Subject: Wafer backgrinding machine for small fabs

Hello,

Our customers are small fabs and laboratories that thin silicon wafers in short runs. They need a hand-loaded backgrinding machine that takes one wafer at a time. We expect to build 40 a year.

Most wafers are 200 mm to SEMI M1, 725 µm thick, with tape on the patterned side. They must come out at any thickness down to 100 µm, within 5 µm across a wafer and from one wafer to the next. Some customers also run 100 and 150 mm. Six 200 mm wafers an hour, taken from full thickness to 100 µm, is enough. The diamond segments we buy want a cutting speed of 50 m/s, and the grinding force reaches 300 N.

The place in the clean room is 1,000 mm wide, 2,000 mm deep and 2,200 mm high, with everything that sticks out. The goods lift allows 1,700 kg. The operator stands in front and lays the wafer down 750 to 1,000 mm above the floor, with its centre no more than 300 mm in from the front. One person must be able to change the wheel from the side, without lifting gear.

On site there are a five-pin 32 A socket to IEC 60309 (three-phase, 380 V), dry air at 0.6 MPa and 150 L/min, deionised water at 0.4 MPa and 20 L/min, cooling water at 20 °C, a floor drain and a 76 mm exhaust duct. There is no house vacuum.

Nobody may reach the wheel while it turns. If power or air fails, the machine must stop without damage to itself. Electrics follow IEC 60204-1.

We have machining, grinding, sheet metal, welding, painting and assembly in house. Around us are foundries, forges, heat treaters, moulders, extruders, ceramics and electronics firms, and the usual component dealers.

Please send us a design.

Regards

---

**Getting the wafer under the wheel**

I start with the cut. The wafer turns slowly on a chuck while a cup wheel feeds straight down, so the length of contact stays constant and so does the force. The wheel's rim must cross the wafer's centre. For 50 m/s at no more than 6,000 rpm the wheel needs at least 50 × 60 / (π × 6,000) = 159 mm. I take a segment circle of 200 mm, with the two axes 100 mm apart. It reaches 50 m/s at 4,775 rpm. A 5.5 kW motor then leaves 5,500 / 50 = 110 N of drag at the rim, 37% of the 300 N grinding force. I expect silicon to need less, but that must be tried.

The operator wants the wafer within 300 mm of the front. A chuck fixed there would put the head over his hands. So the chuck travels: it loads at 260 mm, 880 mm above the floor, and runs 490 mm back to grind. Travel from side to side loses on width. Table, stroke and folded bellows take a slot 941 mm long, and with 50 mm of frame and panel on each side that makes 1,041 mm against 1,000. A turntable would fit, but it carries the chuck 245 mm off its own bearing, and a second chuck isn't needed for six wafers an hour. On a straight slide the cut lies inside the four guide blocks, which stand at ±160 and ±100 mm from the chuck's axis.

The head rides on one column behind the wheel. A bridge over the table would be more symmetrical, but one leg would stand between the side door and the wheel, where the wheel has to come out.

**Where the microns go**

Bed, column, slider, lift plate and spindle holder are grey iron GJL-300. Welded steel would be quicker for one or two machines, but it damps less. At 40 a year I have them cast from foam patterns, which allow hollow, ribbed shapes without a permanent pattern; all are stress-relieved before milling. A solid bed of 580 × 1,300 × 480 mm would weigh 2.6 t, so it is a box with 24 mm walls and 20 mm ribs, about 610 kg.

The column is roughly a closed box, 400 × 258 mm, with I near 3 × 10⁸ mm⁴. The cut acts 0.41 m in front of its middle, so 300 N gives 123 N m, and the column's bending alone tips the head by about 2.4 µrad. That lifts the wheel by about 1 µm and tilts it by a quarter of a micron over the wafer's radius. The lift doesn't matter if I measure the wafer and not the slide. Two contact gauges do that, one on the wafer and one on the chuck's rim, and their difference is the thickness, tape included.

The head weighs about 190 kg, or 1.86 kN. A 750 W servo of 2.39 N m on a screw of 4 mm lead pushes 0.9 × 2π × 2.39 / 0.004 = 3.4 kN, 1.8 times the weight. A 10 mm lead would give 1.35 kN and couldn't lift it. The motor has a brake, and a linear scale closes the loop. At a wheel change, though, this brake alone would hold 190 kg over someone's hands. So the wheel-change step on the touchscreen first brings the table to the front and sets the head down on its lower end stop, at 2 mm/s, where it has nowhere left to fall. Its weight puts 1,860 / 560 = 3.3 MPa on the polyurethane ring there. Whether the ring bears that for hours, and the drive's push on top, has still to be worked out. The drive's 400 N limit would lift the head again, so it is off from 2 mm above the stop on; a chuck left in the way would have been met at least 3 mm higher. The table needs speed more than force, so its screw has the 10 mm lead.

For the spindle I weigh preloaded ball bearings against air. Balls shake the wheel at every turn, and their heat lengthens the shaft in the very direction I measure. Air is on site, so I take it: a 90 mm journal and a 154 mm thrust disc on films of 16 µm. Forty-two jets of 0.2 mm pass about 70 L/min, under half the supply. The shaft is hardened 420 stainless and the bush bronze, so that a touch spoils the bush first. A spacer of the shaft's own steel sets both thrust films, which therefore stay the same as the spindle warms. The motor sits on the same shaft in a water jacket; 700 W into 3 L/min warms the water by 3.3 K.

The chuck turns on a matched pair of angular ball bearings, at 300 rpm at most. It is ground in place, which removes their repeating error. Three differential screws of 2 and 1.5 mm pitch set its tilt: one degree of turn moves the wafer's edge by about a micron. The top is porous alumina, 196 mm wide, in a dense alumina frame. At 80 kPa the vacuum holds with 2.4 kN, and even at a friction of 0.3 that is 720 N against the 260 N that the spindle motor's peak of 26 N m can make at the rim. A water-ring pump makes the vacuum, since it tolerates wet air. It hangs on four soft mounts, 14 kg on 60 N/mm, which gives 10 Hz against its 47.5 Hz.

**Slurry in, hands out**

A stainless pan surrounds the table's slot, bellows cover the slot, and a chamber with a pneumatic shutter encloses the wheel. Pan, table cover, chamber and shutter are 304 stainless, laser-cut, folded and passivated.

The loading opening needs a lid 476 mm long. In one leaf it would stand in front of the touchscreen or hit the console, so it folds in two. A solenoid lock holds it until two speed sensors both show standstill. Each side has a switched door, and behind it a clear hatch on six screws. A hatch left off after a wheel change would let a hand in during the 3 s of braking, so both doors need a lock like the lid's. The hatch opening is 300 × 164 mm and the wheel ring 210 mm wide. With the head down on its stop, the 20 mm gap above the mount lies 25 mm over the opening's sill, and a flat spanner reaches the four wheel bolts there. From the mount to the chamber's wall there are 236 mm, so the ring slides out from under the mount and is then lifted over the sill.

The cage is bolted to the base and carries the skin; neither touches bed or column. The skin is 1.5 mm steel, laser-cut, folded and powder-coated; that needs no tools and suits 40 sets a year. The space behind the column takes the fluids below and the electrics above, with a dividing sheet between them. A 5 L reservoir feeds the spindle if the air fails. Braking should take about 3 s, which uses 3.5 L of free air and drops its pressure by only 0.07 MPa. A 2.5 kJ buffer carries the 24 V side, 8 A or 192 W, for 13 s.

**Who makes what, and in which order**

Shafts and bearing seats are turned and then ground or honed, with related seats finished in one holding. On the shafts that asks for run-out grooves beside the bearing shoulders. The feed drives' brackets are milled from C45. The alumina is pressed, fired and ground. I buy guides, screws, motors, drives, ball bearings, rotary unions, gauges, bellows, valves, switches and latches.

The base is welded first and gets its feet, trays and pump, then the bed. Table and chuck spindle go in while the bed is open, followed by pan, bellows, chuck, gauges and chamber. Column, feed and holder come next. The spindle is built aside and lowered in from above. The cage drops over it all, then come the mounting plates, most of the wiring, fixed panels, lid, doors and roof, and last the lift-off panels.

**Against the brief**

- Size: met with the doors shut. 820 of 1,000 mm wide over the hook for the rinsing gun, about 1,757 of 2,000 mm deep over the mains inlet, 1,940 of 2,200 mm high over the signal light. The mating plug needs room behind, and an open side door about 570 mm beside the machine. Its place leaves only 180 mm there, so the buyer must be asked whether the floor beyond is free for a wheel change.
- Mass: met by estimate, about 1.5 t of the lift's 1,700 kg. That leaves some 200 kg for a pallet truck and its driver, so the machine must be weighed before it ships.
- Loading place: met, 880 mm high (750 to 1,000) and 260 mm in (300 at most).
- Cutting speed: met, up to 63 m/s. Drag at 300 N: to be tested.
- 725 to 100 µm: met on stroke, with about 10 mm left for segment wear and the end stop.
- Within 5 µm: to be tested, and the tightest point. I estimate that the spindle's edge yields 4 µm under 400 N, so the last microns need a light feed and a dwell. The gauges can't tell tape from silicon, so the tape's thickness must be measured and taken off, and its spread counts within the 5 µm.
- Six an hour: to be tested. At 2 µm/s, 625 µm takes 5.2 minutes of the ten.
- 100 and 150 mm wafers: provided for, to be tested. Each size has its own alumina frame and top, packed with the machine for customers who run it. They go on the same base with the same six screws and are ground in place. Outside they match the 200 mm one, so both gauges land as before, 41 mm from the centre on the wafer and 103 mm on the frame. Wafers of these sizes can have flats, which the porous top must not reach. On a 150 mm wafer the flat lies 69 mm from the centre, and with a 2 mm rim that leaves a top of 134 mm. It holds with 1.13 kN, or 338 N at a friction of 0.3, still above the motor's 260 N. On a 100 mm wafer the flat lies 47 mm from the centre, which leaves a top of 90 mm. It holds with only 0.51 kN, or 153 N, so for this size the controller limits the spindle to 10 N m, which makes 100 N at the rim.
- Wheel change: met on access; the ring weighs about 1 kg. With the head on its stop nothing can fall, but until the door locks are in, only the instructions see to it that the head is down. The time is to be tested.
- Guarding: missed, for want of locks on the side doors. Their place beside latch and door switch, their cables and their terminals on the safety relay have still to be worked out. Except in set-up, they must also stay locked until the lower limit sensor shows the head down. In set-up the brake alone can hold the head up with the right door open, so the hatch must stay on. Stopping without power or air, and IEC 60204-1: provided for, to be tested.
- Services: met for current and bearing air, with about 20 A of 32 and 70 L/min of 150. The mains inlet and the 76 mm exhaust pipe suit the site's. The pan's two drains fall to outlets 312 mm above the floor, which suits the floor drain. Water flows are to be measured.

One weakness remains. The feed can press with 3.4 kN, and for moments with 10 kN, plus the head's weight. That is far more than the air films bear. Only the drive's 400 N limit protects them, so that function must be proved, at full feed speed too, before a wheel first grinds a chuck.

The model that follows shows the 200 mm chuck. It doesn't have the door locks yet, and no machine may go out without them.

design.py (build123d, millimetres) builds the pieces and their assembly, and ends with product, the parts list, where each made piece names the folder of its shop programs. Its other words: bodies: what moves as one, the first standing still; joins: how the copies of a body hold; joints: a tree, each at 0 in the pose drawn; stops: copies that meet at the end of a range; loops: pins that close a linkage; couples: gears, screws, belts and cables; springs: their two ends; cables: drawn only; order: each copy with the way it comes from, and how far; show: about six seconds of the product at work; along: threaded on before the wire is fixed; yearly: how many are made in a year; spec: the ratings, loads, sizes and flows of such a product; drives: what moves each axis; tools: tool points with their payload; unit: two parts of one bought reducer or screw; harnesses: wires and cables with their ends, holds and runs, cut to length. Part 1 of 14:

FILE: design.py
"""Semi-automatic wafer backgrinder: one air-bearing spindle, one travelling vacuum chuck, 200 mm wafers."""
import math
from collections import namedtuple
from contextlib import contextmanager

from build123d import *


def both(u, *vs):
    """A pattern that is symmetric about the middle: -u and +u at each v."""
    return [(side * u, v) for v in vs for side in (-1, 1)]


def corners(u, v):
    return both(u, -v, v)


def polar(r, angle):
    return r * math.cos(math.radians(angle)), r * math.sin(math.radians(angle))


def circle(d, n, start=0):
    return [polar(d / 2, start + 360 * k / n) for k in range(n)]


def around(centres, pattern):
    return [(a + u, b + v) for a, b in centres for u, v in pattern]


def span(size, middle=0):
    return middle - size / 2, middle + size / 2


# ---------------------------------------------------------------- Sizes
# x runs across from the middle, y rearward from the front face, z up from the floor.

# Cabinet
WIDTH, DEPTH, HEIGHT = 800, 1700, 1800
SHEET, HEAVY_SHEET = 1.5, 2
SKIRT_Z, WAIST_Z, WAIST_GAP, SEAM = 100, 850, 5, 2
LOWER_TOP, UPPER_BOTTOM, UPPER_TOP = WAIST_Z - WAIST_GAP / 2, WAIST_Z + WAIST_GAP / 2, HEIGHT - 3
PANEL_DEPTH, CORNER_R = 20, 10
CORNER_GAP, PANEL_RIB, PANEL_RIB_DOWN = 0.3, (40, 14, 640), 370
DOOR_Y, REAR_Y = 537, 1125  # the two upright seams of each side
UTILITY_TOP, MAINS_BOTTOM = 400, 1590
FRAME_X, FRAME_FRONT, FRAME_REAR = WIDTH / 2 - PANEL_DEPTH, PANEL_DEPTH, DEPTH - PANEL_DEPTH
LONG_SIDE, SHORT_SIDE = (FRAME_FRONT + SEAM, REAR_Y - SEAM / 2), (REAR_Y + SEAM / 2, FRAME_REAR - SEAM)
LOW_LATCH_Z, HIGH_LATCH_Z = 660, 1040
END_LATCH, LONG_LATCH, SHORT_LATCH = 290, 500, 226  # from the panel's middle
LATCH_FACE, LATCH_CUTOUT = (27, 40), (24, 36)
LATCH_NOSE, LATCH_TRAVEL = 8, 5
LOW_HOOK_Z, REAR_HOOKS_Z, HIGH_HOOK_Z = 280, (460, 1500), 1700
SHORT_KEEPER, LONG_KEEPER, KEEPER_H, KEEPER_T, KEEPER_NOTCH, LATCH_STEM = 42, 76, 20, 3, 0.7, (7.8, 16)
KEEPER_START, HOOK_INSET, HOOK_FOOT = 4, 46, 46  # from the latch's middle; from the keeper's outer end; length
HOOK_W, HOOK_LEG, HOOK_TOOTH = 25, (24, 26), 3  # a panel lifts off within the waist gap
PLUGS, PLUG_HOLE = [(176, 220), (276, 220)], 16
GUN_HOOK = (158, 762)
FILTER, FILTER_MAT, VENT_Z, FILTER_SCREWS = (530, 190, 14), (502, 164, 10), 975, corners(257, 87)

# Side doors
DOOR_SIDE, DOOR_DEPTH = (DOOR_Y + SEAM, REAR_Y - 3), 16
DOOR_W, DOOR_H = DOOR_SIDE[1] - DOOR_SIDE[0], HEIGHT - UPPER_BOTTOM
DOOR_MIDDLE = (sum(DOOR_SIDE) / 2, (UPPER_BOTTOM + HEIGHT) / 2)
DOOR_LATCH, DOOR_LATCH_FACE, DOOR_LATCH_CUTOUT, BARREL_UP = (573, 1726), (42, 80), (32, 72), 24
HINGE_INSET, HINGE_Z, KNUCKLE_H, KNUCKLE_D, HINGE_PIN, DOOR_SWING = 8, (1000, 1715), 20, 10, 6, 100
STAY_L, STAY_W, STAY_T, STAY_BOSS_D, STAY_BAR, STAY_BAR_W = 330, 20, 6, 16, (12, 495), 24  # the bar's ends count from the hinge
STAY_PIVOT, STAY_SLOT_X, STAY_PIN, STAY_PLAY = (-27, -150), -6, (8, 8, 11), 0.3  # from the hinge; shoulder's diameter and length, thread
STAY_BAR_Z = HINGE_Z[1] + KNUCKLE_H
STAY_Z = STAY_BAR_Z + STAY_PIN[1] / 2
DOOR_SWITCH_Z, DOOR_SWITCH_L, DOOR_SWITCH_H, DOOR_SWITCH_HOLES, MAGNET_PAD_T = 1400, 88, 13, [(0, -35), (0, 35)], 6
ENABLING, ENABLING_Z = (28, 120, 40), 1270
SEAL_W, SEAL_T, HINGE_SEAL_Y = 10, 6, (DOOR_SIDE[1] - 1, SHORT_SIDE[0])  # the door's edges press the foam to 4
SADDLE_W, SADDLE_EYE, SADDLES_X, SADDLE_Z = 19, 10, (-260, 0, 260), 1080  # they carry the panel switches' leads

# Hood and folding lid; s runs up the slope from the nose, n stands square on it
NOSE_Z, SLOPE_ANGLE, HOOD_RIM = 900, 17.2, 20
LID_START, LEAF_W, LEAF_L, LEAF_DEPTH = 18.5, 758, 237, 15
LID_SEAM = LID_START + LEAF_L + SEAM / 2
LEAF_OFFSET = (LEAF_L + SEAM) / 2  # from the seam to the middle of a leaf
WINDOW, WINDOW_R, WINDOW_OFFSET = (466, 122), 15, 103
PANE_LAP, PANE_T, GLAZING_T, HANDLE_THREAD = 10, 3, 1, 10
HANDLE_SPAN, HANDLE_H, HANDLE_D, HANDLE_R, HANDLE_OFFSET = 100, 34, 8, 12, 21
PIVOT_S, ROLLER_S, LID_PIVOT_N, LID_HINGE_N, LID_SWING = LID_SEAM + 219, LID_SEAM - 228, -23, -18, 80
ROLLER_D, LUG_W, LUG_PIN, PIVOT_PIN = 20, 12, 6, 8
TRACK_S, TRACK_T, TRACK_GAP, TRACK_LEDGE, LEDGE_END = (10, 496), 2.5, ROLLER_D + 0.4, 55, 332
LEDGE_N = LID_PIVOT_N - TRACK_GAP / 2
RIDGE = Vector(PIVOT_S - LID_SEAM, LID_HINGE_N - LID_PIVOT_N).rotate(Axis.Z, LID_SWING)  # the open lid's hinge, from its pivot
FOLDED_BASE = RIDGE.X + math.sqrt((LID_SEAM - ROLLER_S) ** 2 + (LID_HINGE_N - LID_PIVOT_N) ** 2 - RIDGE.Y ** 2)
PIVOT_X, PIVOT_SCREWS = 387, (-80, -15)
BUMPER_X, BUMPER_S, KEY_X, KEY_S, KEY_STUDS, LOCK_SCREWS = 365, 285, 358, 348, (-16, 16), (-45, -25)
DECK_T, DECK_SCREWS_Y, STUD_HOLE = 3, (240, 470), 5.6

# Console
CONSOLE_Y, CONSOLE_FOOT_Y, CONSOLE_Z, CONSOLE_STEP = 425, 474, 1047, (1231, 1279)
SCREEN_Z, BEZEL, BEZEL_T, PICTURE, PICTURE_UP = 1461, (372, 244), 8, (324, 186), 5
SCREEN_BODY, SCREEN_SCREWS = (334, 208), corners(177, 90)
BUTTON_X, STOP_Z, BUTTON_PITCH, BUTTON_HOLE = 298, 1490, 77, 22.3
GUARD_D, GUARD_H, GUARD_FLOOR = 76, 46, 2
CONSOLE_SCREWS_Z, TAB_T, SWITCH_DEPTH = (1150, 1650), 6, 48

# Roof
LIGHT_Y, LIGHT_D, LIGHT_BASE, LIGHT_TIER, LIGHT_DOME = 933, 63, 9, 37.5, 19
LIGHT_SCREWS = circle(40, 3, 90)
EXHAUST_X, EXHAUST_Y, EXHAUST_D, EXHAUST_TOP = 250, 1224, 76.1, 1815
EXHAUST_Z, ELBOW_R, ELBOW_SOCKET, EXHAUST_SCREWS = 1000, 100, 30, [(0, -50), (0, 50)]
EXHAUST_FLANGE_D, EXHAUST_FLANGE_T = 120, 5
FANS, FAN_SCREWS = both(110, 1520), corners(52.5, 52.5)

# Feet, base and cage
BASE_X, FEET_Y, FOOT_D, FOOT_THREAD = 340, (80, 900, 1615), 116, 24
FEET = both(BASE_X, *FEET_Y)
BASE_W, BASE_H, BASE_WALL, BASE_Z = 80, 80, 6, 135
BASE_TOP = BASE_Z + BASE_H
PUMP_Y, PUMP_CROSS_Y = 1520, 1400  # the pump stands midway between this cross tube and the rear one
BASE_CROSS_Y = (FRAME_FRONT + BASE_W / 2, FEET_Y[1], PUMP_CROSS_Y, FRAME_REAR - BASE_W / 2)
PUMP_RAIL_X, CROSS_HOLE_Y, PUMP_MOUNT, PUMP_MOUNT_WAIST, PUMP_MOUNT_THREAD = 170, 22, (25, 40), 17, 8
CROSS_HOLES, PUMP_STANCE = corners(PUMP_RAIL_X, CROSS_HOLE_Y), PUMP_Y - PUMP_CROSS_Y - CROSS_HOLE_Y  # for the trays and the pump
PUMP_RAIL_W, PUMP_RAIL_T, PUMP_RAIL_DROP, PUMP_RAIL_FLOOR, PUMP_RAIL_END = 30, 5, 30, 130, 15
TRAY_W, TRAY_H, BED_TRAY_Y, DRIP_TRAY_Y = 694, 20, (830, 1200), (1320, FRAME_REAR - 2)
LEAK_SENSOR, BED_LEAK_SENSOR, LEAK_SENSOR_SIZE, LEAK_SENSOR_STUD = (135, 1422), (320, 1060), (36, 11), [(25, 0)]
BOSS_T, PAD_W, PAD_L, PAD_T, PADS_Y = 15, 50, 100, 25, (150, 700, 1260)
TUBE, TUBE_WALL, POST_TAB, POST_TAB_SCREW = 30, 2, 6, 35
POST_X = FRAME_X - TUBE / 2
LATCH_GRIP, CAM_L, CAM_W, CAM_T, CAM_RAMP = PANEL_DEPTH + TUBE, 32, 18, 4, (6, 2.6)  # a door's cam bears behind the top rail
POSTS_Y = (FRAME_FRONT + TUBE / 2, DOOR_Y - SEAM, REAR_Y, FRAME_REAR - TUBE / 2)
TAB_WAYS = (1, 1, 1, -1)
WAIST_TOP, TOP_RAIL_Z = WAIST_Z + TUBE / 2, HEIGHT - SHEET - TUBE / 2
ROOF_RAILS_Y, RAIL_SCREW_X = (640, REAR_Y, POSTS_Y[3]), 200
PLATE_Y, PLATE_T, PLATE_W = 1370, 2.5, 690  # mounting plates
PLATE_RAIL_Z, PLATE_RAIL_H, PLATE_RAIL_WALL, PLATE_RAIL_ROW, PLATE_SCREWS_X = 855, 60, 3, 18, (-300, -100, 100, 300)
PLATE_RAIL_HOLES = [(x, z) for x in PLATE_SCREWS_X for z in span(2 * PLATE_RAIL_ROW)]
DIVIDER_Y, DIVIDER_SCREWS_Y = (1381, 1648), (1420, 1610)
BAY_WALL_X, BAY_WALL_Z, BAY_WALL_FLANGE = (PLATE_W / 2 - 12, WIDTH / 2 - SHEET - 4), (UPPER_BOTTOM + 5.5, UPPER_TOP - 2), 16
WAIST_RAIL_HOLES = [(0, y - FRAME_FRONT) for y in DECK_SCREWS_Y + DIVIDER_SCREWS_Y]
UTILITY_SCREWS = both(POST_X, 260, 370)
MAINS_SCREWS = both(POST_X, 1620, 1750)

# Castings
WALL, RIB, CAST_R, CAST_STOCK = 24, 20, 10, 5

# Bed
BED_W, BED_FRONT, BED_L, BED_Z, BED_TOP, BED_DECK = 580, 35, 1300, BASE_TOP + PAD_T, 720, 42
BED_H, BED_LUG, BED_LUG_SIZE, BED_LUG_X, SPOT_FACE = BED_TOP - BED_Z, 35, (100, 84), 315, (32, 2)
WELL_W, WELL_Y, WELL_Z = 400, (BED_FRONT + WALL, 1020), 577
TROUGH_W, LEDGE_X, TROUGH_Z = 290, 30, 358
SEATS_Y, SEAT_R, SEAT_MARGIN = (63, 1015), 16, 4  # milled seats of rails and drive
BED_RIBS_Y, BED_WINDOWS_Y, BED_WINDOW, BED_WINDOW_UP = (390, 700), (235, 545, 865, 1180), (170, 150), 170
BED_RUN_X, BED_CABLE_HOLE = -226, 60  # where the chuck's lines lie in the ribs
RIB_WINDOWS = [((120, 150), (160, 125)), ((64, 70), (BED_RUN_X, 250))]  # size and middle
TROUGH_WAY, WELL_WAY, VACUUM_WAY = (312, 406), (22, 538), (BED_RUN_X, 570)  # holes in the trough's side, the well's end and the rear wall
WEEP_HOLE, WEEP_HOLE_D = (-40, 970), 30  # in the trough's floor
LEDGE_CLIPS, P_CLIP_BORES, P_CLIP_REACH, P_CLIP_EYE = [(46, y) for y in (230, 430, 630, 960)], (3.5, 7), 12, 5  # for one lead, and for two

# Column
COLUMN_W, COLUMN_Y, COLUMN_L, COLUMN_H, COLUMN_FOOT = 400, 1060, 258, 910, 40
COLUMN_FOOT_W, COLUMN_FOOT_Y = 560, (-21, 272)
COLUMN_FACE, RAIL_STRIP, RAIL_STRIP_X, COLUMN_FRONT_WALL = 10, -7, (88, 105), 32
CHANNEL_W, CHANNEL_Z, CHANNEL_WALL = 124, 500, 28
COLUMN_RIBS_Z, COLUMN_WINDOW, COLUMN_RIB_WINDOW, COLUMN_RIB_WINDOW_Y = (245, CHANNEL_Z - RIB / 2, 695), (200, 130), (220, 110), 156
COLUMN_BOLTS, COLUMN_DOWELS, COLUMN_EYES = both(245, 20, 125, 230), both(245, 72), both(130, 125)

# Linear guides: rail width, height, length, hole pitch, screw, its seat; block width, length, top, hole square
Y_GUIDE = dict(w=23, h=22, length=840, pitch=60, m=6, seat=13, block_w=48, block_l=84, top=40, holes=35)
Z_GUIDE = dict(w=28, h=26, length=520, pitch=80, m=8, seat=14, block_w=60, block_l=98, top=45, holes=40)
Y_RAIL_X, Y_RAIL_Y, Y_RAIL_Z = 160, 500, 570
Z_RAIL_X, Z_RAIL_Z, SHOULDER, NIPPLE_DOWN = 135, 1360, 4, 10

# Feed drives; z runs along the screw from its shoulder toward the motor
TABLE_RANGE, TABLE_LEAD, FEED_RANGE, FEED_LEAD = (-5, 495), 10, (-130, 5), 4
SCREW_D, JOURNAL_D, SCREW_END_D, SCREW_HEIGHT, NUT_REACH = 25, 20, 14, 45, 50
NUT_D, NUT_L, NUT_FLANGE, NUT_FLATS, NUT_SCREWS = 40, 60, 10, 48, circle(51, 4, 45)  # DIN 69051-5
NUT_BRACKET_W, NUT_BRACKET_L, BORE_COVER, NUT_BRACKET_SCREWS, NIPPLE_WAY = 70, 45, 32, corners(25, 12), 16
SUPPORT_BEARING = (JOURNAL_D, 47, 14)
BRACKET_W, BRACKET_L, BRACKET_FRONT, BRACKET_BORE, BRACKET_SEAT = 90, 107, -42, 42, 20
BRACKET_SCREWS, BRACKET_DOWELS, SMALL_DOWEL = both(35, 18, 75), both(35, 46), (8, 24)
COUPLING_AT, COUPLING_WINDOW, COUPLING_WINDOW_AT, COUPLING_WINDOW_R = 46, (38, 58), 62, 10
CAP_D, CAP_T, CAP_GAP, CAP_SCREWS, SCREW_WAY, BUFFER_D, BUFFER_L = 72, 8, 0.5, circle(60, 4, 45), 27, 38, 12
END_SUPPORT_L, END_SUPPORT_WALL, FLOATING_AT, CIRCLIP = 24, 4, 6, (19, 1.2)  # groove of DIN 471 20 x 1.2
END_SUPPORT_SCREWS = both(35, -END_SUPPORT_L / 2)
MOTOR_FRAME, MOTOR_PILOT, MOTOR_PILOT_L, MOTOR_SHAFT, MOTOR_SCREWS = 80, 70, 4, 19, circle(90, 4, 45)
SENSOR_SCREWS = both(14, 0)
GREASE_REACH, GREASE_HEAD, GREASE_ANGLE = 65, 9, 45
Y_SCREW_X, Y_SCREW_Y, Z_SCREW_Z = 85, 695, 1500

# Table and chuck
LOAD_Y, CHUCK_Z, WAFER_D, WAFER_T = 260, 880, 200, 0.725
SLIDER_Z, SLIDER_T = Y_RAIL_Z + Y_GUIDE["top"], 30
SLIDER_TOP, Y_SCREW_Z = SLIDER_Z + SLIDER_T, SLIDER_Z - NUT_REACH
SLIDER_W, SLIDER_Y, Y_BLOCKS, SLIDER_SEAT, SLIDER_EYES, UNION_WAY = 384, (-145, 255), corners(Y_RAIL_X, 100), 18, both(160, 50), 42
SLIDER_RECESSES = [((-85, -20), (-125, -40)), ((-170, -50), (-25, 25)), ((50, 170), (-55, 25)), ((-60, 60), (40, 110)),
                   ((-170, -120), (150, 235)), ((30, 170), (150, 235))]
RECESS_DEPTH, CARRIAGE_STOCK, SLIDER_EDGE = 14, 3, -Y_RAIL_X - Y_GUIDE["block_w"] / 2
TILT_POSTS, TILT_POST_D, TILT_THREAD, TILT_STUD, TILT_NUT_H, TILT_NUT_FLATS = circle(190, 3, 30), 30, 24, 20, 12, 36
TILT_PITCHES, TILT_SHOULDER, TILT_FLATS = (2, 1.5), 19, (50, 66)  # pitches in the slider and in the housing; heights above the slider
COVER_POST_D, COVER_STUD, POST_FLATS, POST_FLAT_DEPTH = 16, 15, (40, 60), 1.5
HOUSING_Z, HOUSING_H, HOUSING_D, HOUSING_FLANGE_D, HOUSING_FLANGE, HOUSING_NIPPLE = 716, 89, 120, 236, (16, 41), (300, 51)
HOUSING_FLATS = 94, (90, 210, 330)  # between the posts: distance from the axis, and angles
CHUCK_BEARING, RING_GRIP, CHUCK_SEAL, SEAL_GRIP, CHUCK_THREAD_END = (60, 95, 18), 0.01, (70, 95, 10), 0.3, HOUSING_Z + 2
BEARING_SPACER_D, BEARING_SPACER_H = 72, HOUSING_H - 2 * CHUCK_BEARING[2] - CHUCK_SEAL[2]
CHUCK_NUT, CHUCK_NUT_LOCKS, CHUCK_NUT_LOCK_UP = (80, 16), (45, 225), 10
CHUCK_SHAFT_Z, CHUCK_SHAFT_TOP, CHUCK_FLANGE_D, CHUCK_FLANGE_T, CHUCK_SHAFT_SCREWS = 652, 834, 106, 20, circle(88, 6)
CHUCK_D, CHUCK_FLAT_D, POROUS_D, POROUS_T = 246, 210, 196, 6  # takes a SEMI M1 wafer of 200
CHUCK_BASE_Z, CHUCK_FRAME_Z, CHUCK_RIM_T, CHUCK_BOSS, BOSS_PLAY, CHUCK_SCREWS = 830, 858, 12, (60, 6), 0.05, circle(228, 6)
CHUCK_SKIRT, VACUUM_RINGS, VACUUM_GROOVE, WASHER_T = (4, 16), (60, 100, 140, 180), (5, 3), 1.6
BORE, FACE_GROOVE = 8, (19.6, 26.4, 1.9)  # the passage in both shafts; groove of an O-ring 20 x 2.5
BELT_PITCH, BELT_W, BIG_TEETH, SMALL_TEETH, BELT_SPAN, BELT_ANGLE = 5, 25, 72, 36, 180, 105
CHUCK_MOTOR = polar(BELT_SPAN, BELT_ANGLE)
PULLEY_Z, PULLEY_W, PULLEY_HUB, PULLEY_HUBS, PULLEY_SEAT, GEAR_SHAFT = 658, 30, 40, (76, 38), 50, 16
PULLEY_SCREW_UP, CHUCK_KEY, MOTOR_KEY = 34, (14, 9, 36, 5.5), (5, 5, 36, 3)  # DIN 6885: width, height, length, depth in the shaft
MOTOR_PLATE, MOTOR_PLATE_T, MOTOR_PLATE_SCREWS, MOTOR_PLATE_SLOT = (136, 100), 10, corners(56, 36), 13
GEARHEAD_SCREWS, GEARHEAD_PILOT, MOTOR_WAY = circle(70, 4, 45), 50, (90, 92)
TENSION_BLOCK, TENSION_BLOCK_Y, TENSION_BLOCK_SCREWS = (46, 14, 14), 66, both(15, 0)
UNION_THREAD, UNION_NECK, UNION_DROP, UNION_SEAL_T, SHAFT_END_D = 16, 12, 16, 1.5, 30
UNION_ARM, UNION_ARM_T, UNION_EYE, UNION_PIN, UNION_PIN_IN = 42, 6, 14, (6, 55), 12
EXTENSION_L = CHUCK_SHAFT_Z - SLIDER_Z + UNION_DROP - UNION_NECK
COVER_Z, COVER_W, COVER_L, COVER_POSTS, COLLAR_D = 805, 352, 260, corners(122, 108), 150
SKIRT_H, FOLDS, FOLD_DEPTH, BELLOWS_SCREWS_X, BELLOWS_SCREW_IN = 65, 15, 26, (-150, -50, 50, 150), 9
BELLOWS_TAB, BELLOWS_GASKET_T, BELLOWS_GASKET_SET, BELLOWS_BAR_T, GLIDE = (COVER_W - 20, 15), 1, 0.8, 3, (8, 18)
COVER_SCREWS = [(x, y) for x in BELLOWS_SCREWS_X for y in span(COVER_L - 2 * BELLOWS_SCREW_IN)]
TAB_SCREWS = [(x, -BELLOWS_SCREW_IN) for x in BELLOWS_SCREWS_X]

# Drag chains: width, joints in the bow, straight links at the fixed and the moving end, and the height between the two seats
CHAIN_PITCH, CHAIN_H, CHAIN_CHEEK, CHAIN_PLAY, CHAIN_PIN, CHAIN_BAR, CHAIN_BEND = 50, 24, 2, 0.2, 8, (16, 2.5), (-1, 30)
CHAIN_END, CHAIN_AXIS, CHAIN_FOOT, CHAIN_FOOT_T, CHAIN_THREAD, CHAIN_SCREWS = 25, 13, 22, 3, 7, both(7, 0)
COMB_L, COMB_T, COMB_PITCH, COMB_SLOT, COMB_OFF = 22, 3, 9, 2, 4  # each bracket's tie comb, and how far it lies from the chain's axis
HANGER_T, HANGER_X, HANGER_Z, HANGER_LANES = 3, (-78, 12), 463, (-60, -33, 0)  # the shelf that carries the chuck's lines to the table's chain
TABLE_CHAIN = dict(w=36, bow=7, fixed=0, moving=6, height=SLIDER_Z - HANGER_T - TROUGH_Z)
HEAD_CHAIN = dict(w=46, bow=8, fixed=1, moving=2, height=285)
CHAIN_SEAT = 20  # of the screws in the slider
CHAIN_X, CHAIN_Y, HEAD_CHAIN_X, HEAD_CHAIN_Z = -113, 500, 314, 1435  # of the fixed ends
CHAIN_ARM_X, CHAIN_PLATE_X, CHAIN_BRACKET_H, CHAIN_BRACKET_T, CHAIN_BRACKET_SCREWS = 158, 184, 46, 5, [(0, -12), (0, 12)]
HEAD_CHAIN_Y = COLUMN_Y - SHOULDER - CHAIN_BRACKET_T

# Pan, gauges and chamber
PAN_W, PAN_Y, PAN_TOP, SLOT_W, SLOT_Y, COAMING_TOP = 690, (55, 1030), 864, 277, (72, 1013), 770
PAN_FLOOR, PAN_MIDDLE = BED_TOP + SHEET, sum(PAN_Y) / 2
PAN_SCREWS, DRAINS, DRAIN_D, DRAIN_L, OUTLET_L, CUFF_L = both(245, 120, 520, 960), both(316, 990), 35, 50, 45, 24
CHAMBER_Y, CHAMBER_Z, CHAMBER_TOP, CHAMBER_MOUTH, CHAMBER_SILL = (545, 1026), 800, 1090, 905, 812
CHAMBER_W, CHAMBER_SCREWS = PAN_W - 2 * SHEET, [(600, 818), (970, 818)]
HATCH_MIDDLE, HATCH, HATCH_PANE, HATCH_T, HATCH_SCREWS = (840, 975), (300, 164), (348, 204), 6, corners(162, 92) + [(0, -92), (0, 92)]
GASKET_T, HATCH_POST = 3, (7.1, 4)  # the hatch bears on its posts, and so presses the foam to 2
MOUTH_W, WALL_GAP, SHUTTER_W, SHUTTER_H, SHUTTER_FLANGE, SHUTTER_STROKE = COVER_W + 8, 6, 390, 175, 34, 90
SHUTTER_Y, SHUTTER_TOP, SHUTTER_SCREWS = CHAMBER_Y[0] + 3, COVER_Z + 2 + SHUTTER_STROKE + SHUTTER_H, both(8, 0)
SHUTTER_LIP, SHUTTER_CLIP = 15, (1.5, 10)  # its rubber edge: the lip under the sheet; thickness and height of the two legs
CYLINDER, CYLINDER_Y, CYLINDER_FOOT, CYLINDER_SCREWS = (70, 30, 135), 568, (100, 34, 4), both(43, 0)
CYLINDER_RODS, CYLINDER_ROD_D, YOKE, YOKE_WAY = both(20, 0), 6, (58, 16, 10), (62, 20)
WIPER_D, WIPER_T, WIPER_SCREWS = 250, 3, circle(232, 4, 45)
NOZZLE, NOZZLE_D, NOZZLE_WALL, NOZZLE_PATH = (50, 660), 8, 1, [(0, 0, 25), (0, 0, -160), (0, 60, -185)]
GAUGE_POST, GAUGE_POST_SCREWS, GAUGE_PLATE_Z, GAUGE_PLATE_T = (-245, 702), corners(26, 26), 885, 12
GAUGE_POST_D, GAUGE_FOOT_D, GAUGE_FOOT_T, GAUGE_PLATE = 40, 88, 12, (80, 66)
GAUGE_OFFSET, GAUGE_SCREWS, GAUGE_PLATE_SCREWS, GAUGE_PINS = 16, both(30, 0), both(11, 0), [(0, -14), (0, 14)]
# Swung down, the reference tip lands at radius 103.1: the chuck's flat ends at 104.5, and a wafer that covers the porous plate reaches 102 at most.
PROBE_PIVOT, PROBE_L, PROBE_LIFT, PROBE_OVERTRAVEL = (40, 20), 126, 7, 0.5  # the tip's travel above and below the chuck's face
GAUGE_STAGGER = 55  # the wafer's gauge stands further in: its tip lands at radius 41, on every wafer from 100 to 200

# Head and spindle; heights along the spindle count from the wheel's face
SPINDLE_Y, WHEEL_Z, WHEEL_D = 850, 1000, 200
GRIND_TRAVEL = SPINDLE_Y - WHEEL_D / 2 - LOAD_Y
LIFT_Y, LIFT_T, LIFT_W, LIFT_Z, LIFT_H, LIFT_SEAT = COLUMN_Y - Z_GUIDE["top"], 30, 350, 1235, 360, 16
Z_SCREW_Y = LIFT_Y + NUT_REACH
Z_BLOCKS, LIFT_EYES, LIFT_EDGE = both(Z_RAIL_X, 55, 305), both(100, LIFT_T / 2), -Z_RAIL_X - Z_GUIDE["block_w"] / 2
LIFT_RECESSES = [(span(80, x), ys) for x in (-50, 50) for ys in ((20, 165), (260, 335))]
SCALE, SCALE_AT, SCALE_SCREWS, SCALE_SEAT = (32, 270, 18), (LIFT_H / 2, 12), [(0, -125), (0, 125)], CARRIAGE_STOCK - LIFT_W / 2
READER, READER_GAP, READER_FOOT, READER_SCREWS = (16, 70), 1, (34, 4), both(26, 27)  # screws: along the scale, and out from its seat
READER_Z = LIFT_Z + SCALE_AT[0] + sum(FEED_RANGE) / 2  # at half stroke it reads the scale's middle
READER_BLOCK, READER_BLOCK_SCREWS = (35, 20), both(26, 9)
HOLDER_W, HOLDER_H, HOLDER_CORNER, HOLDER_BACK, HOLDER_BACK_H = 252, 165, 66, 22, 220
HOLDER_REACH, HOLDER_SPOT_FACE, FLANGE_SEAT, HOLDER_LEAD = LIFT_Y - LIFT_T - SPINDLE_Y, 22, 239, 1.5
HOLDER_BOLTS, HOLDER_DOWELS, HOLDER_EYES = both(148, 16, 110, 200), both(148, 155), both(107, 82)
SEGMENTS, SEGMENT_W, SEGMENT_SLOT, SEGMENT_ARC, SEGMENT_OUT, SEGMENT_IN = 24, 4, 4.15, 12, 5, 2
RING_D, RING_BORE, RING_PLAY, RING_H, WHEEL_BOLTS = 210, 150, 0.04, 25, circle(190, 4)
WATER_D, WATER_GROOVE, WATER_HOLES = 162, (6, 3), 20
MOUNT_AT, MOUNT_T, MOUNT_SPIGOT, MOUNT_PILOT, MOUNT_SCREWS = SEGMENT_OUT + RING_H, 18, 4, (40, 4), circle(66, 8, 22.5)
MOUNT_SEAT, MOUNT_PASSAGE, PASSAGE_ANGLES, BALANCE_ANGLES = 4, 7, range(45, 360, 90), range(15, 360, 30)
NOSE_D, NOSE_GAP, NOSE_CAP_T, NOSE_CAP_SCREWS, NOSE_GROOVES, CAP_SPIGOT = 90, 0.3, 17, circle(185, 6), (5.5, 11.5), 3
BODY_D, BODY_PLAY, BODY_AT, BODY_TOP, FLANGE_D, FLANGE_T, FLANGE_SCREWS = 200, 0.15, 82, 542, 236, 22, circle(219, 8, 22.5)
NECK_D = 170  # of the housing above its flange
FLANGE_AT = LIFT_Z + HOLDER_H - WHEEL_Z
AIR_JOURNAL, AIR_FILM, BUSH_D, BUSH_AT, BUSH_L, THRUST_D, THRUST_T, SHAFT_NECK = 90, 0.016, 140, 131, 214, 154, 20, 48
BUSH_GRIP, BUSH_HEAD, JOURNAL_LAND, SUPPLY_GROOVE, EXHAUST_GROOVE = 0.06, (166, 14), 72, 9, 12
BUSH_BORE = AIR_JOURNAL + 0.04  # as ground; it closes to AIR_JOURNAL when the bush is shrunk in
LANDS_AT, JET_ROWS_APART = (48, 174), 36  # the middles of the two journal lands, above the thrust face; each has two rows of jets
JET_ROWS = [z for middle in LANDS_AT for z in span(JET_ROWS_APART, middle)]
JET, JET_BORE, JET_SEAT, JET_POCKET = (5, 5), 0.2, 8, 0.1  # 42 jets pass 70 L/min at 0.5 MPa
JET_ANGLES, THRUST_ANGLES, THRUST_JETS_D = range(0, 360, 60), range(0, 360, 30), 124
THRUST_JETS, THRUST_RING_JETS = ([polar(THRUST_JETS_D / 2, angle) for angle in angles] for angles in (THRUST_ANGLES, JET_ANGLES))
JET_FEED, VENT_D, VENT_ROW, VENT_ANGLES = 4.5, 4, 8, range(45, 360, 90)
THRUST_SEAT, THRUST_RING_BORE, THRUST_RING_H, THRUST_RING_SEALS, THRUST_RING_GROOVE = 170, 92, 26, (4.5, 21.5), 6
SPACER_BORE, SPACER_H, SPACER_RIM = THRUST_D + 2, THRUST_T + 2 * AIR_FILM, 5
THRUST_RING_PIN = polar(72, 15)
SPACER_AT = BUSH_AT + AIR_FILM - SPACER_H
THRUST_RING_AT = SPACER_AT - THRUST_RING_H
NOSE_CAP_AT = THRUST_RING_AT - NOSE_CAP_T
SEAL_GROOVE, SEAL_RAMP, PORT_RELIEF = (4.8, 4.15), 2.5, 0.8  # for 3 mm O-rings: under the bore, and width; a ramp's run to its rise; depth
JACKET_D, JACKET_AT, JACKET_PIN, JACKET_NOSE, TOP_SPIGOT = 140, 352, polar(65, 45), (135, 27), 6  # nose: the narrower seat under the water ports
JACKET_SEALS = [(JACKET_NOSE[0], 22), (JACKET_NOSE[0], 7), (JACKET_D, 169)]  # bore and height
TELL_TALE_AT, TELL_TALE_D = JACKET_AT + 14.5, (4, 8)  # between the two lower seals, toward the right door; in the housing and in the holder
JACKET_H, JACKET_PLAY, JACKET_PIN_SIZE = BODY_TOP - TOP_SPIGOT - JACKET_AT, 0.06, (4, 16)
JACKET_CHANNELS, JACKET_CHANNEL, JACKET_FLATS = range(35, 156, 15), (10, 4.5), 130
STATOR_D, STATOR_BORE, ROTOR_SEAT, STACK_AT, STACK_L, END_WINDING = 120, 70, 42, JACKET_AT + 35, 120, 27
STATOR_SLOTS, STATOR_SLOT, SLOT_MOUTH, COIL_NECK = 24, [(2.4, 37), (4, 49)], 2, 5  # a slot's half widths and radii
STATOR_GRIP, ROTOR_GRIP, TARGET_GRIP = 0.06, 0.05, 0.035  # all are shrunk on their seats
ROTOR_GAP, CAGE_BARS, CAGE_BAR_D, CAGE_RING = 0.5, circle(62, 22), 5, (68, 50, 10)
TOP_CAP_T, TOP_CAP_SEAT, TOP_CAP_BORE, TOP_CAP_SCREWS, CAP_PORT_R, CAP_EYES = 50, 25, 32, circle(155, 6), 48, circle(124, 2, 120)
TOP_CAP_D, TOP_CAP_ROOM = NECK_D - 2, (116, 20)
LEAK_CUP_D, LEAK_CUP_FLOOR, LEAK_COLLAR, V_RING_H, V_RING_GRIP = 62, 26, (44, 42), 6, 1  # collar: diameter and top
LEAK_PORT, OVERFLOW, OVERFLOW_D = (330, 31), (30, 37), 6  # angle and height
SPEED_SENSOR_ANGLES, SPEED_SENSOR_UP, SPEED_SENSOR_L, SPEED_SENSOR_GAP, SENSOR_SPOT_FACE = (210, 150), 12, 75, 0.7, (21, 1.5)
TARGET_D, TARGET_T, TARGET_TEETH, TARGET_SEAT, SHAFT_FLATS = 66, 10, 64, 35, (27, 12)  # the sensors' toothed ring, module 1
TARGET_AT = BODY_TOP + SPEED_SENSOR_UP - TARGET_T / 2
SHAFT_TOP = BODY_TOP + TOP_CAP_T + 18
SHAFT_FLATS_AT = SHAFT_TOP - SHAFT_FLATS[1] / 2  # above the cap, for a spanner
AIR_WAY_R, LOWER_WAY_R, AIR_WAY_D, PORT_THREAD, PLUG_DEPTH = 77, 92, 5, 10, 8
SPINDLE_PORTS, SPINDLE_EXHAUST = [(270, 502), (0, 477), (180, 507)], (135, 502)  # angle and height: bearing air, water in, water out
AIR_WAYS = {SPINDLE_PORTS[0][0]: (BUSH_AT - THRUST_T - THRUST_RING_H / 2, *[BUSH_AT + z for z in JET_ROWS]),
            SPINDLE_EXHAUST[0]: (BUSH_AT - THRUST_T / 2, BUSH_AT + sum(LANDS_AT) / 2)}  # angle, and the heights of its cross holes

# Electrics and fluids: width, height, depth and places (x, z) on the plates
ELECTRIC_Z, SERVICE_Z = (860, 1795), (BASE_TOP + 25, 850)
DRIVES_Z, MIDDLE_ROW_Z = 1575, 1130
INVERTER = (140, 260, 170), [(-268, 1620)]
BRAKE_RESISTOR = (30, 215, 60), [(-172, 1600)]
SERVO_DRIVE = (50, 170, 170), [(x, DRIVES_Z) for x in (-120, -60, 0)]  # table, chuck, feed
COMPUTER = (220, 170, 75), [(215, DRIVES_Z)]
LINE_FILTER = (150, 70, 85), [(-195, 1155)]
GAUGE_AMPLIFIER = (130, 120, 60), [(-5, MIDDLE_ROW_Z)]
EARTH_BAR = (120, 20, 22), [(-195, 1095)]
BOARD, BOARD_R, BOARD_AT, BOARD_SCREWS, STANDOFF = (160, 80, 1.6), 2, (218, MIDDLE_ROW_Z), corners(75, 35) + [(0, -35), (0, 35)], 12
BOARD_BANK_X, BOARD_MARGIN, BOARD_SUPPLY_Y, BOARD_WIRE_UP = 37, 7, -6.5, 6  # its terminal blocks
DUCT_DEPTH, DUCT_WALL, DUCT_SLOT, DUCT_PITCH, DUCT_SLOT_FOOT, DUCT_SCREW_IN = 80, 2, 9, 15, 10, 45
DUCT_W, SIDE_DUCT_W, DROP_DUCT_W, DUCT_L, DUCT_JOINT = 40, 25, 60, 636, 2  # the joint leaves room for a cover's lip
DUCTS_Z, SIDE_DUCT_X, DROP_DUCT_X, DROP_DUCT_TOP = (1035, 1225, 1432), (DUCT_L + SIDE_DUCT_W) / 2 + DUCT_JOINT, 65, 1680
LEAD_DUCT_X, LEAD_DUCT_Z = (-255, 325), 805  # in the service bay
DIN_L, DIN_Z, DIN_SCREWS = 630, (945, 1328), both(305, 0)  # EN 60715 top-hat rail 35 x 7.5
MAINS_TERMINALS = (56, 50, 47), [(-288, DIN_Z[0])]
BREAKER = (54, 85, 72), [(-230, DIN_Z[0])]
PROTECTOR = (45, 90, 80), [(-178, DIN_Z[0])]
SUPPLY_BUFFER = (70, 100, 125), [(-62, DIN_Z[0])]
FIELD_TERMINALS = (263, 50, 60), [(180, DIN_Z[0])]
POWER_TERMINALS = (124, 50, 47), [(-256, DIN_Z[1])]
BRANCH_BREAKER = (36, 85, 72), [(-172, DIN_Z[1]), (-135, DIN_Z[1]), (0, DIN_Z[0])]  # servo drives, power supply, 24 V
CONTACTOR = (45, 80, 90), [(-92, DIN_Z[1]), (-45, DIN_Z[1]), (-130, DIN_Z[0])]  # two in the stop circuit, pump
POWER_SUPPLY = (60, 125, 115), [(20, DIN_Z[1])]
FUSE_MODULE = (45, 90, 80), [(83, DIN_Z[1])]
SAFETY_RELAY = (67.5, 100, 115), [(141, DIN_Z[1])]
CONTROLLER = (140, 100, 75), [(247, DIN_Z[1])]
TERMINAL_DEPTH = 0.75  # of a unit's depth
REGULATOR = (55, 190, 65), [(-52, 668)]
MIST_SEPARATOR = (55, 190, 65), [(-125, 668)]
PRESSURE_SWITCH = (30, 30, 35), [(-215, 625), (-3, 627)]  # bearing air, chuck vacuum
VALVE_TERMINAL = (116, 70, 60), [(-213, 727)]  # ports: two gauges, shutter up and down, supply, blow-off
DUMP_VALVE = (60, 50, 90), [(-290, 585)]  # ports: outlet, inlet
RESERVOIR = (320, 150, 155), [(-145, 465)]
SEPARATOR = (110, 240, 120), [(70, 520)]
SEPARATOR_DRAIN = (-110, 128)  # height and depth
VACUUM_VALVE = (100, 60, 85), [(70, 727)]  # ports: blow-off, switch, pump, chuck, rinse; the switch's is always open to the chuck's
COOLING_VALVE = (44, 60, 90), [(182, 430)]
FLOW_SWITCH = (36, 90, 45), [(261, 690), (217, 655)]  # wheel water, cooling water
PORT_ROWS = {"Filter regulator": (2, 8, 73), "Mist separator": (3, 8, 73), "Pressure switch": (1, -7, 43), "Valve terminal": (6, -20, 68),
             "Air reservoir": (3, 0, 163), "Water separator": (1, 100, 128), "Vacuum valve": (5, -20, 50), "Cooling valve": (2, -20, 50),
             "Dump valve": (2, 12, 53)}  # count, height, depth
PORT_PITCH, ELBOW_MOUTH, UNION_MOUTH, FLOW_PORT_DEPTH = 20, (0, 20, 15), 60, 22
PUMP_AXIS, PUMP_SEAL_PORT, PUMP_BOX, PUMP_HOSE = 85, 162, (-40, 160), (19, 25)  # box: x and top; hose: bore and outside
PUMP_PORTS = (105, 85, 170)  # x, the discharge's reach to the rear, the intake's top
INTAKE_THREAD, SUCTION_VALVE = (20.955, 1.814, 12), (32, 55)  # G1/2 and its length; the valve's flats and height
PUMP_Z, PUMP_FOOT = BASE_TOP + SHEET + PUMP_MOUNT[1] - PUMP_RAIL_DROP + PUMP_RAIL_T, 8
MANIFOLD, MANIFOLD_AT, MANIFOLD_VALVES, MANIFOLD_SCREWS = (196, 60, 35), (240, 540), (-63, -21, 21, 63), both(90, -20)
VALVE_SCREWS, VALVE_PORTS, GALLERY_UP = [(-14, -18), (14, 18)], (8, -8), 15
BULKHEADS = [(37 + 45 * k, 330) for k in range(5)]  # separator's drain, air, wheel water, cooling in, cooling out
DISCHARGE, DISCHARGE_THREAD, BARB_L = (PUMP_PORTS[0], PUMP_Z + PUMP_AXIS + 45), 25, 22
DRAIN_OUTLETS, DRAIN_FALL, DRAIN_END_Y = both(305, 312), 0.1, 1630
ISOLATOR, ISOLATOR_CASE, ISOLATOR_SCREWS = (-190, 1680), (90, 110, 85), corners(24, 24)
INLET, INLET_DEPTH, INLET_SCREWS, MAINS_EARTH = (-70, 1700), 28, corners(30, 30), (260, 1720)

# Ways of the cables and hoses
PLATE_FACE, HOSE_D, GAUGE_HOSE_D, LEAD_D = PLATE_Y + PLATE_T, 8, 4, 4.5
STEM_L, STEM_ELBOW_H, PLUG_IN_L, NOZZLE_ELBOW_UP = 12, 15, 36, 36
HOSE_BEND, PIPE_BEND = 10 * HOSE_D + 3, 3 * HOSE_D + 6  # from a port to the first corner
GROMMET_HOLE, CONNECTOR_L, PLATE_UNION = 55, 24, (16, 19, 14)  # union: thread, hexagon, half its length
GLAND_HOLE, GLAND_H, GLAND_BORES, GLAND_GRIP_AT = 20.3, 24, (8.8, 11.5), 14  # M20; the bores as tightened
TIE_BAR_W, TIE_BAR_T, TIE_SLOT, TIE_SLOT_PITCH = 20, 3, (4, 10), 10
BRIDGE, BRIDGE_T, MOUNT, MOUNT_FLOOR = (36, 10, 7), 1.5, (16, 24, 7), 2  # welded tie bridges and screwed tie mounts: length, width, height
CAGE_X = POST_X - TUBE / 2  # its inner faces
RUNGS_Z, LADDER_Y, STILE_W = range(525, 1650, 140), (1135, 1295), 15  # the cable ladders beside the column
SIGNAL_LANE, MOTOR_LANE, AIR_LANE = 1165, 1205, 1245  # up the left one
NOZZLE_LANE, LEAK_LANE, HOSE_LANES = 1165, 1185, (1225, 1205, 1245, 1265)  # down the right one
SHELF_X, SHELF_Y, SHELF_Z, SHELF_TIES, SHELF_STUDS = -60, (REAR_Y - TUBE / 2 + 5, 1225), (425, 485), (-90, -180, -275), [(REAR_Y, z) for z in (447, 472)]
UNDER_RAILS = TOP_RAIL_Z - TUBE / 2
STIRRUPS_X, GANTRY_Z, GANTRY_BAR_Y, GANTRY_END = (-215, -35), 1733, 1290, 65  # it carries the bundles over the column

TIE_RAIL_X, TIE_RAIL_Y, TIE_RAIL_TIES = 80, (545, PLATE_Y - 5), (570, 720, 860, 1010, 1150, 1290)  # under the roof, from the console to the electric plate
ENTRY_FRAME, ENTRY_FRAME_AT, ENTRY_WINDOW, ENTRY_FRAME_SCREWS = (314, 58, 17), (5, 1734), (280, 44), both(149, 0)
POWER_ROW_Z, SIGNAL_ROW_Z = 1722, 1746  # of the frame's holes
SPINDLE_GLAND, PUMP_GLAND, AIR_GROMMET = (-218, 1472), (-280, PLATE_FACE + 24), (-305, 695)
CHAMBER_GLANDS = [(x, GAUGE_POST[1]) for x in (-222, -262)]  # gauge cables, gauge hoses
CHAMBER_BRIDGES_Y, SHUTTER_BRIDGE_X, NOZZLE_BRIDGES_X = (845, 990), -170, (200, 320)
LEAK_HOSE_X, CHAIN_ARM_L = 235, LIFT_Y - LIFT_T - HEAD_CHAIN_Y + HEAD_CHAIN["height"]  # that hose hangs from the arm, between the head and the hose chain
HOSE_POST_REACH, HOSE_POST_TIES = 42, (38, 68)  # on the spindle's cap
BED_BUSH_T, RIB_BUSHES_Y = 6, (*BED_RIBS_Y, WELL_Y[1] + WALL / 2)
FAN_SADDLES_X, TRAY_SADDLE = (-15, 15), (240, PLATE_FACE + 20)  # clips under the roof, and in the drip tray
TABLE_TURN_Y = 100  # where the chuck's lines turn up into their chain
RIB_BUSH_HOLES = [(-214, 470), (-226, 479), (-240, 485)]  # chuck motor, its encoder, vacuum
WELL_BUSH_HOLES = [(22, 553), (26, 527)]  # table motor, signals
FEED_MOUNTS, READER_MOUNT, COLUMN_TOP_MOUNT = [(75, 1360), (75, 1560)], (-185, 1262), (60, 1230)  # on the column
HEAD_HOSES = (-13.5, -4.5, 4.5, 13.5)  # across their chain: cooling in, air, cooling out, wheel water
HEAD_UNIONS, NOZZLE_UNION = [(HEAD_CHAIN_X + x, z) for x, z in zip(HEAD_HOSES, (695, 660, 730, 765))], (MANIFOLD_AT[0] + MANIFOLD_VALVES[3], 625)
LEAK_UNION = (325, 280)  # it drips into the tray
PLATE_UNIONS = [*HEAD_UNIONS, NOZZLE_UNION, VACUUM_WAY, LEAK_UNION]
LEAD_DEPTH, ENTRY_X, ENTRY_SLOT, FIELD_CABLES = 28, FIELD_TERMINALS[1][0][0], (256, 10), 17  # the entry strip takes the service bay's leads through the divider
LEAK_TIES, DIVIDER_MOUNT, CONSOLE_GROMMET = [(LEAK_SENSOR[0], z) for z in (290, 430, 650)], (-325, 1530), (315, 515)
EARTH_Z, DOOR_EARTH_Y, COLUMN_EARTH, DECK_EARTH, ROOF_EARTH, UTILITY_EARTH = 1300, 1040, (-180, 480), (-345, 430), (-260, 1590), (-240, 370)
CAGE_EARTH, RING_T, RING_AXIS, STRAP_LOOP, STRAP_Z = (-368, 920), 1, 2.5, 75, 980

# Metric screws: pitch, clearance hole, head diameter, key
METRIC = {3: (0.5, 3.4, 5.5, 2.5), 4: (0.7, 4.5, 7, 3), 5: (0.8, 5.5, 8.5, 4), 6: (1, 6.6, 10, 5), 8: (1.25, 9, 13, 6),
          10: (1.5, 11, 16, 8), 12: (1.75, 13.5, 18, 10), 16: (2, 17.5, 24, 14)}
DOWEL_D, DOWEL_L, DOWEL_IN, PIN_GRIP = 10, 50, 20, 0.02  # a dowel is tight in one piece by PIN_GRIP, and as loose in the other
BUTTON_HEADS = {4: (7.6, 2.5), 5: (9.5, 3), 6: (10.5, 4)}
CLINCH = {4: (5.4, 7.9), 5: (6.4, 8.7)}  # self-clinching nuts: hole and body
RIVET_NUT_D, RIVET_NUT_SINK = {4: 6, 5: 7, 6: 9}, 0.5


def tap_drill(m, pitch=None):
    return round(m - (pitch or METRIC[m][0]) + 0.01, 1)


def drain_z(y):
    """The height of the drain hoses."""
    return DRAIN_OUTLETS[0][1] + DRAIN_FALL * (DRAIN_END_Y - y)


def drain_grommets():
    return [(x, drain_z(PLATE_Y)) for x, _ in DRAIN_OUTLETS]


def rail_holes(guide):
    count = int((guide["length"] - 30) // guide["pitch"]) + 1
    return [(0, guide["pitch"] * (k - (count - 1) / 2)) for k in range(count)]


def nut_face(travel):
    """Where the ball nut's outer flange face stands on its screw."""
    return -CAP_T - BUFFER_L - travel[1]


def nut_bracket_middle(travel):
    return nut_face(travel) - NUT_FLANGE - NUT_BRACKET_L / 2


def screw_end(travel):
    """The shoulder at the screw's floating end."""
    return nut_face(travel) + travel[0] - NUT_L - BUFFER_L


def chain_offset(chain):
    """How much further from the bow its moving end lies than its fixed end."""
    return CHAIN_PITCH * (chain["moving"] - chain["fixed"])


def sensor_places(travel):
    """The nut's bracket trips each one between the end of the working stroke and the buffer."""
    return [(0, nut_bracket_middle(travel) + end + math.copysign(NUT_BRACKET_L / 2 - 1, end)) for end in travel]


# ---------------------------------------------------------------- Features
# Each works on the part that is being built. A feature runs from a to b along its axis;
# places across it are (y, z) for X, (x, z) for Y and (x, y) for Z.
ADD, CUT, MIDDLE = Mode.ADD, Mode.SUBTRACT, [(0, 0)]
ACROSS = {"X": Plane.YZ, "Y": Plane.XZ, "Z": Plane.XY}
ALONG = {"X": Vector(1, 0, 0), "Y": Vector(0, 1, 0), "Z": Vector(0, 0, 1)}


def outline(points, r=0):
    with BuildSketch() as sketch:
        Polygon(*points, align=None)
        if r:
            fillet(sketch.vertices(), r)
    return sketch.sketch


def mirrored(half):
    """The corners of a symmetric outline, from those of its right half."""
    return half + [(-u, v) for u, v in reversed(half)]


def rectangle(us, vs):
    return [(us[0], vs[0]), (us[1], vs[0]), (us[1], vs[1]), (us[0], vs[1])]


def prism(sketch, a, b, axis="Z", mode=ADD):
    extrude(Pos(ALONG[axis] * min(a, b)) * (ACROSS[axis] * sketch), abs(b - a), dir=ALONG[axis], mode=mode)


def pad(size, a, b, at=MIDDLE, axis="Z", r=0, mode=ADD):
    """Rectangles of one size, with corner radius r."""
    with BuildSketch() as sketch:
        with Locations(*at):
            RectangleRounded(*size, r) if r else Rectangle(*size)
    prism(sketch.sketch, a, b, axis, mode)


def pocket(size, a, b, at=MIDDLE, axis="Z", r=0):
    pad(size, a, b, at, axis, r, CUT)


def block(xs, ys, zs, mode=ADD, r=0, axis="Z"):
    """A block between limits; r rounds its edges along the axis."""
    us, vs, ws = {"X": (ys, zs, xs), "Y": (xs, zs, ys), "Z": (xs, ys, zs)}[axis]
    pad((abs(us[1] - us[0]), abs(vs[1] - vs[0])), *ws, [(sum(us) / 2, sum(vs) / 2)], axis, r, mode)


def rod(d, a, b, at=MIDDLE, axis="Z", mode=ADD):
    with BuildSketch() as sketch:
        with Locations(*at):
            Circle(d / 2)
    prism(sketch.sketch, a, b, axis, mode)


def hole(d, a, b, at=MIDDLE, axis="Z"):
    rod(d, a, b, at, axis, CUT)


def hexagon(across, a, b, mode=ADD):
    with BuildSketch() as sketch:
        RegularPolygon(across / 2, 6, major_radius=False)
    prism(sketch.sketch, a, b, mode=mode)


def tapped(m, face, depth, at=MIDDLE, axis="Z", pitch=None):
    """Blind threads, drilled three pitches deeper; the sign of depth is the way in."""
    pitch = pitch or METRIC[m][0]
    hole(m, face, face + depth, at, axis)
    hole(tap_drill(m, pitch), face, face + depth + math.copysign(3 * pitch, depth), at, axis)


def reamed(d, face, depth, at=MIDDLE, axis="Z"):
    """Blind holes for pins, drilled 2 deeper."""
    hole(d, face, face + depth, at, axis)
    hole(round(d - 0.2, 1), face, face + depth + math.copysign(2, depth), at, axis)


def clearance(m, a, b, at=MIDDLE, axis="Z"):
    hole(METRIC[m][1], a, b, at, axis)


def counterbored(m, face, seat, far, at, axis="Z"):
    clearance(m, face, far, at, axis)
    hole(METRIC[m][2] + 1, face, seat, at, axis)


def rivet_nut_holes(m, face, far, at, axis="Z"):
    """Countersunk in a face that looks along the axis."""
    r = RIVET_NUT_D[m] / 2
    hole(2 * r, far, face, at, axis)
    with Locations(*[Plane(ACROSS[axis].from_local_coords(place) + ALONG[axis] * (face - RIVET_NUT_SINK / 2), z_dir=ALONG[axis]) for place in at]):
        Cone(r, r + RIVET_NUT_SINK, RIVET_NUT_SINK, mode=CUT)


def face_groove(face, way):
    """The groove of the O-ring round a shaft's passage."""
    inner, outer, depth = FACE_GROOVE
    ring(outer, inner, face, face + way * depth, CUT)


def turned(profile, mode=ADD):
    """A profile of (diameter, z), revolved about z."""
    revolve(Plane.XZ * outline([(d / 2, z) for d, z in profile]), Axis.Z, mode=mode)


def stepped(start, *steps, mode=ADD, lead=0, edge=0):
    """A shaft or bore along z. Each step is (diameter, where it ends); lead chamfers both ends, and edge the shoulders."""
    way = 2 if mode == CUT else -2
    (first, _), (last, end) = steps[0], steps[-1]
    profile = [(0, start), (first + way * lead, start), (first, start + lead)]
    for (d, z), (following, _) in zip(steps, steps[1:]):
        size = edge if abs(following - d) > 4 * edge else 0
        if (following - d) * way > 0:
            profile += [(d, z - size), (d + way * size, z), (following, z)]
        else:
            profile += [(d, z), (following + way * size, z), (following, z + size)]
    turned(dict.fromkeys([*profile, (last, end - lead), (last + way * lead, end), (0, end)]), mode)


def relief(d, z, width, depth=0.3):
    """A groove beside a shoulder, in which a thread or the grinding wheel runs out."""
    ring(d + 0.1, d - 2 * depth, z, z + width, CUT)


def flats(across, a, b):
    """Two flats on a shaft, square to x."""
    pocket((across, 2 * across), a, b, both(across, 0))


def keyway(key, d, z):
    width, _, length, depth = key
    with BuildSketch() as slot:
        with Locations((0, z)):
            SlotOverall(length, width, rotation=90)
    prism(slot.sketch, d / 2 - depth, d / 2, "X", CUT)


def ring(outer, inner, a, b, mode=ADD):
    turned([(inner, a), (outer, a), (outer, b), (inner, b)], mode)
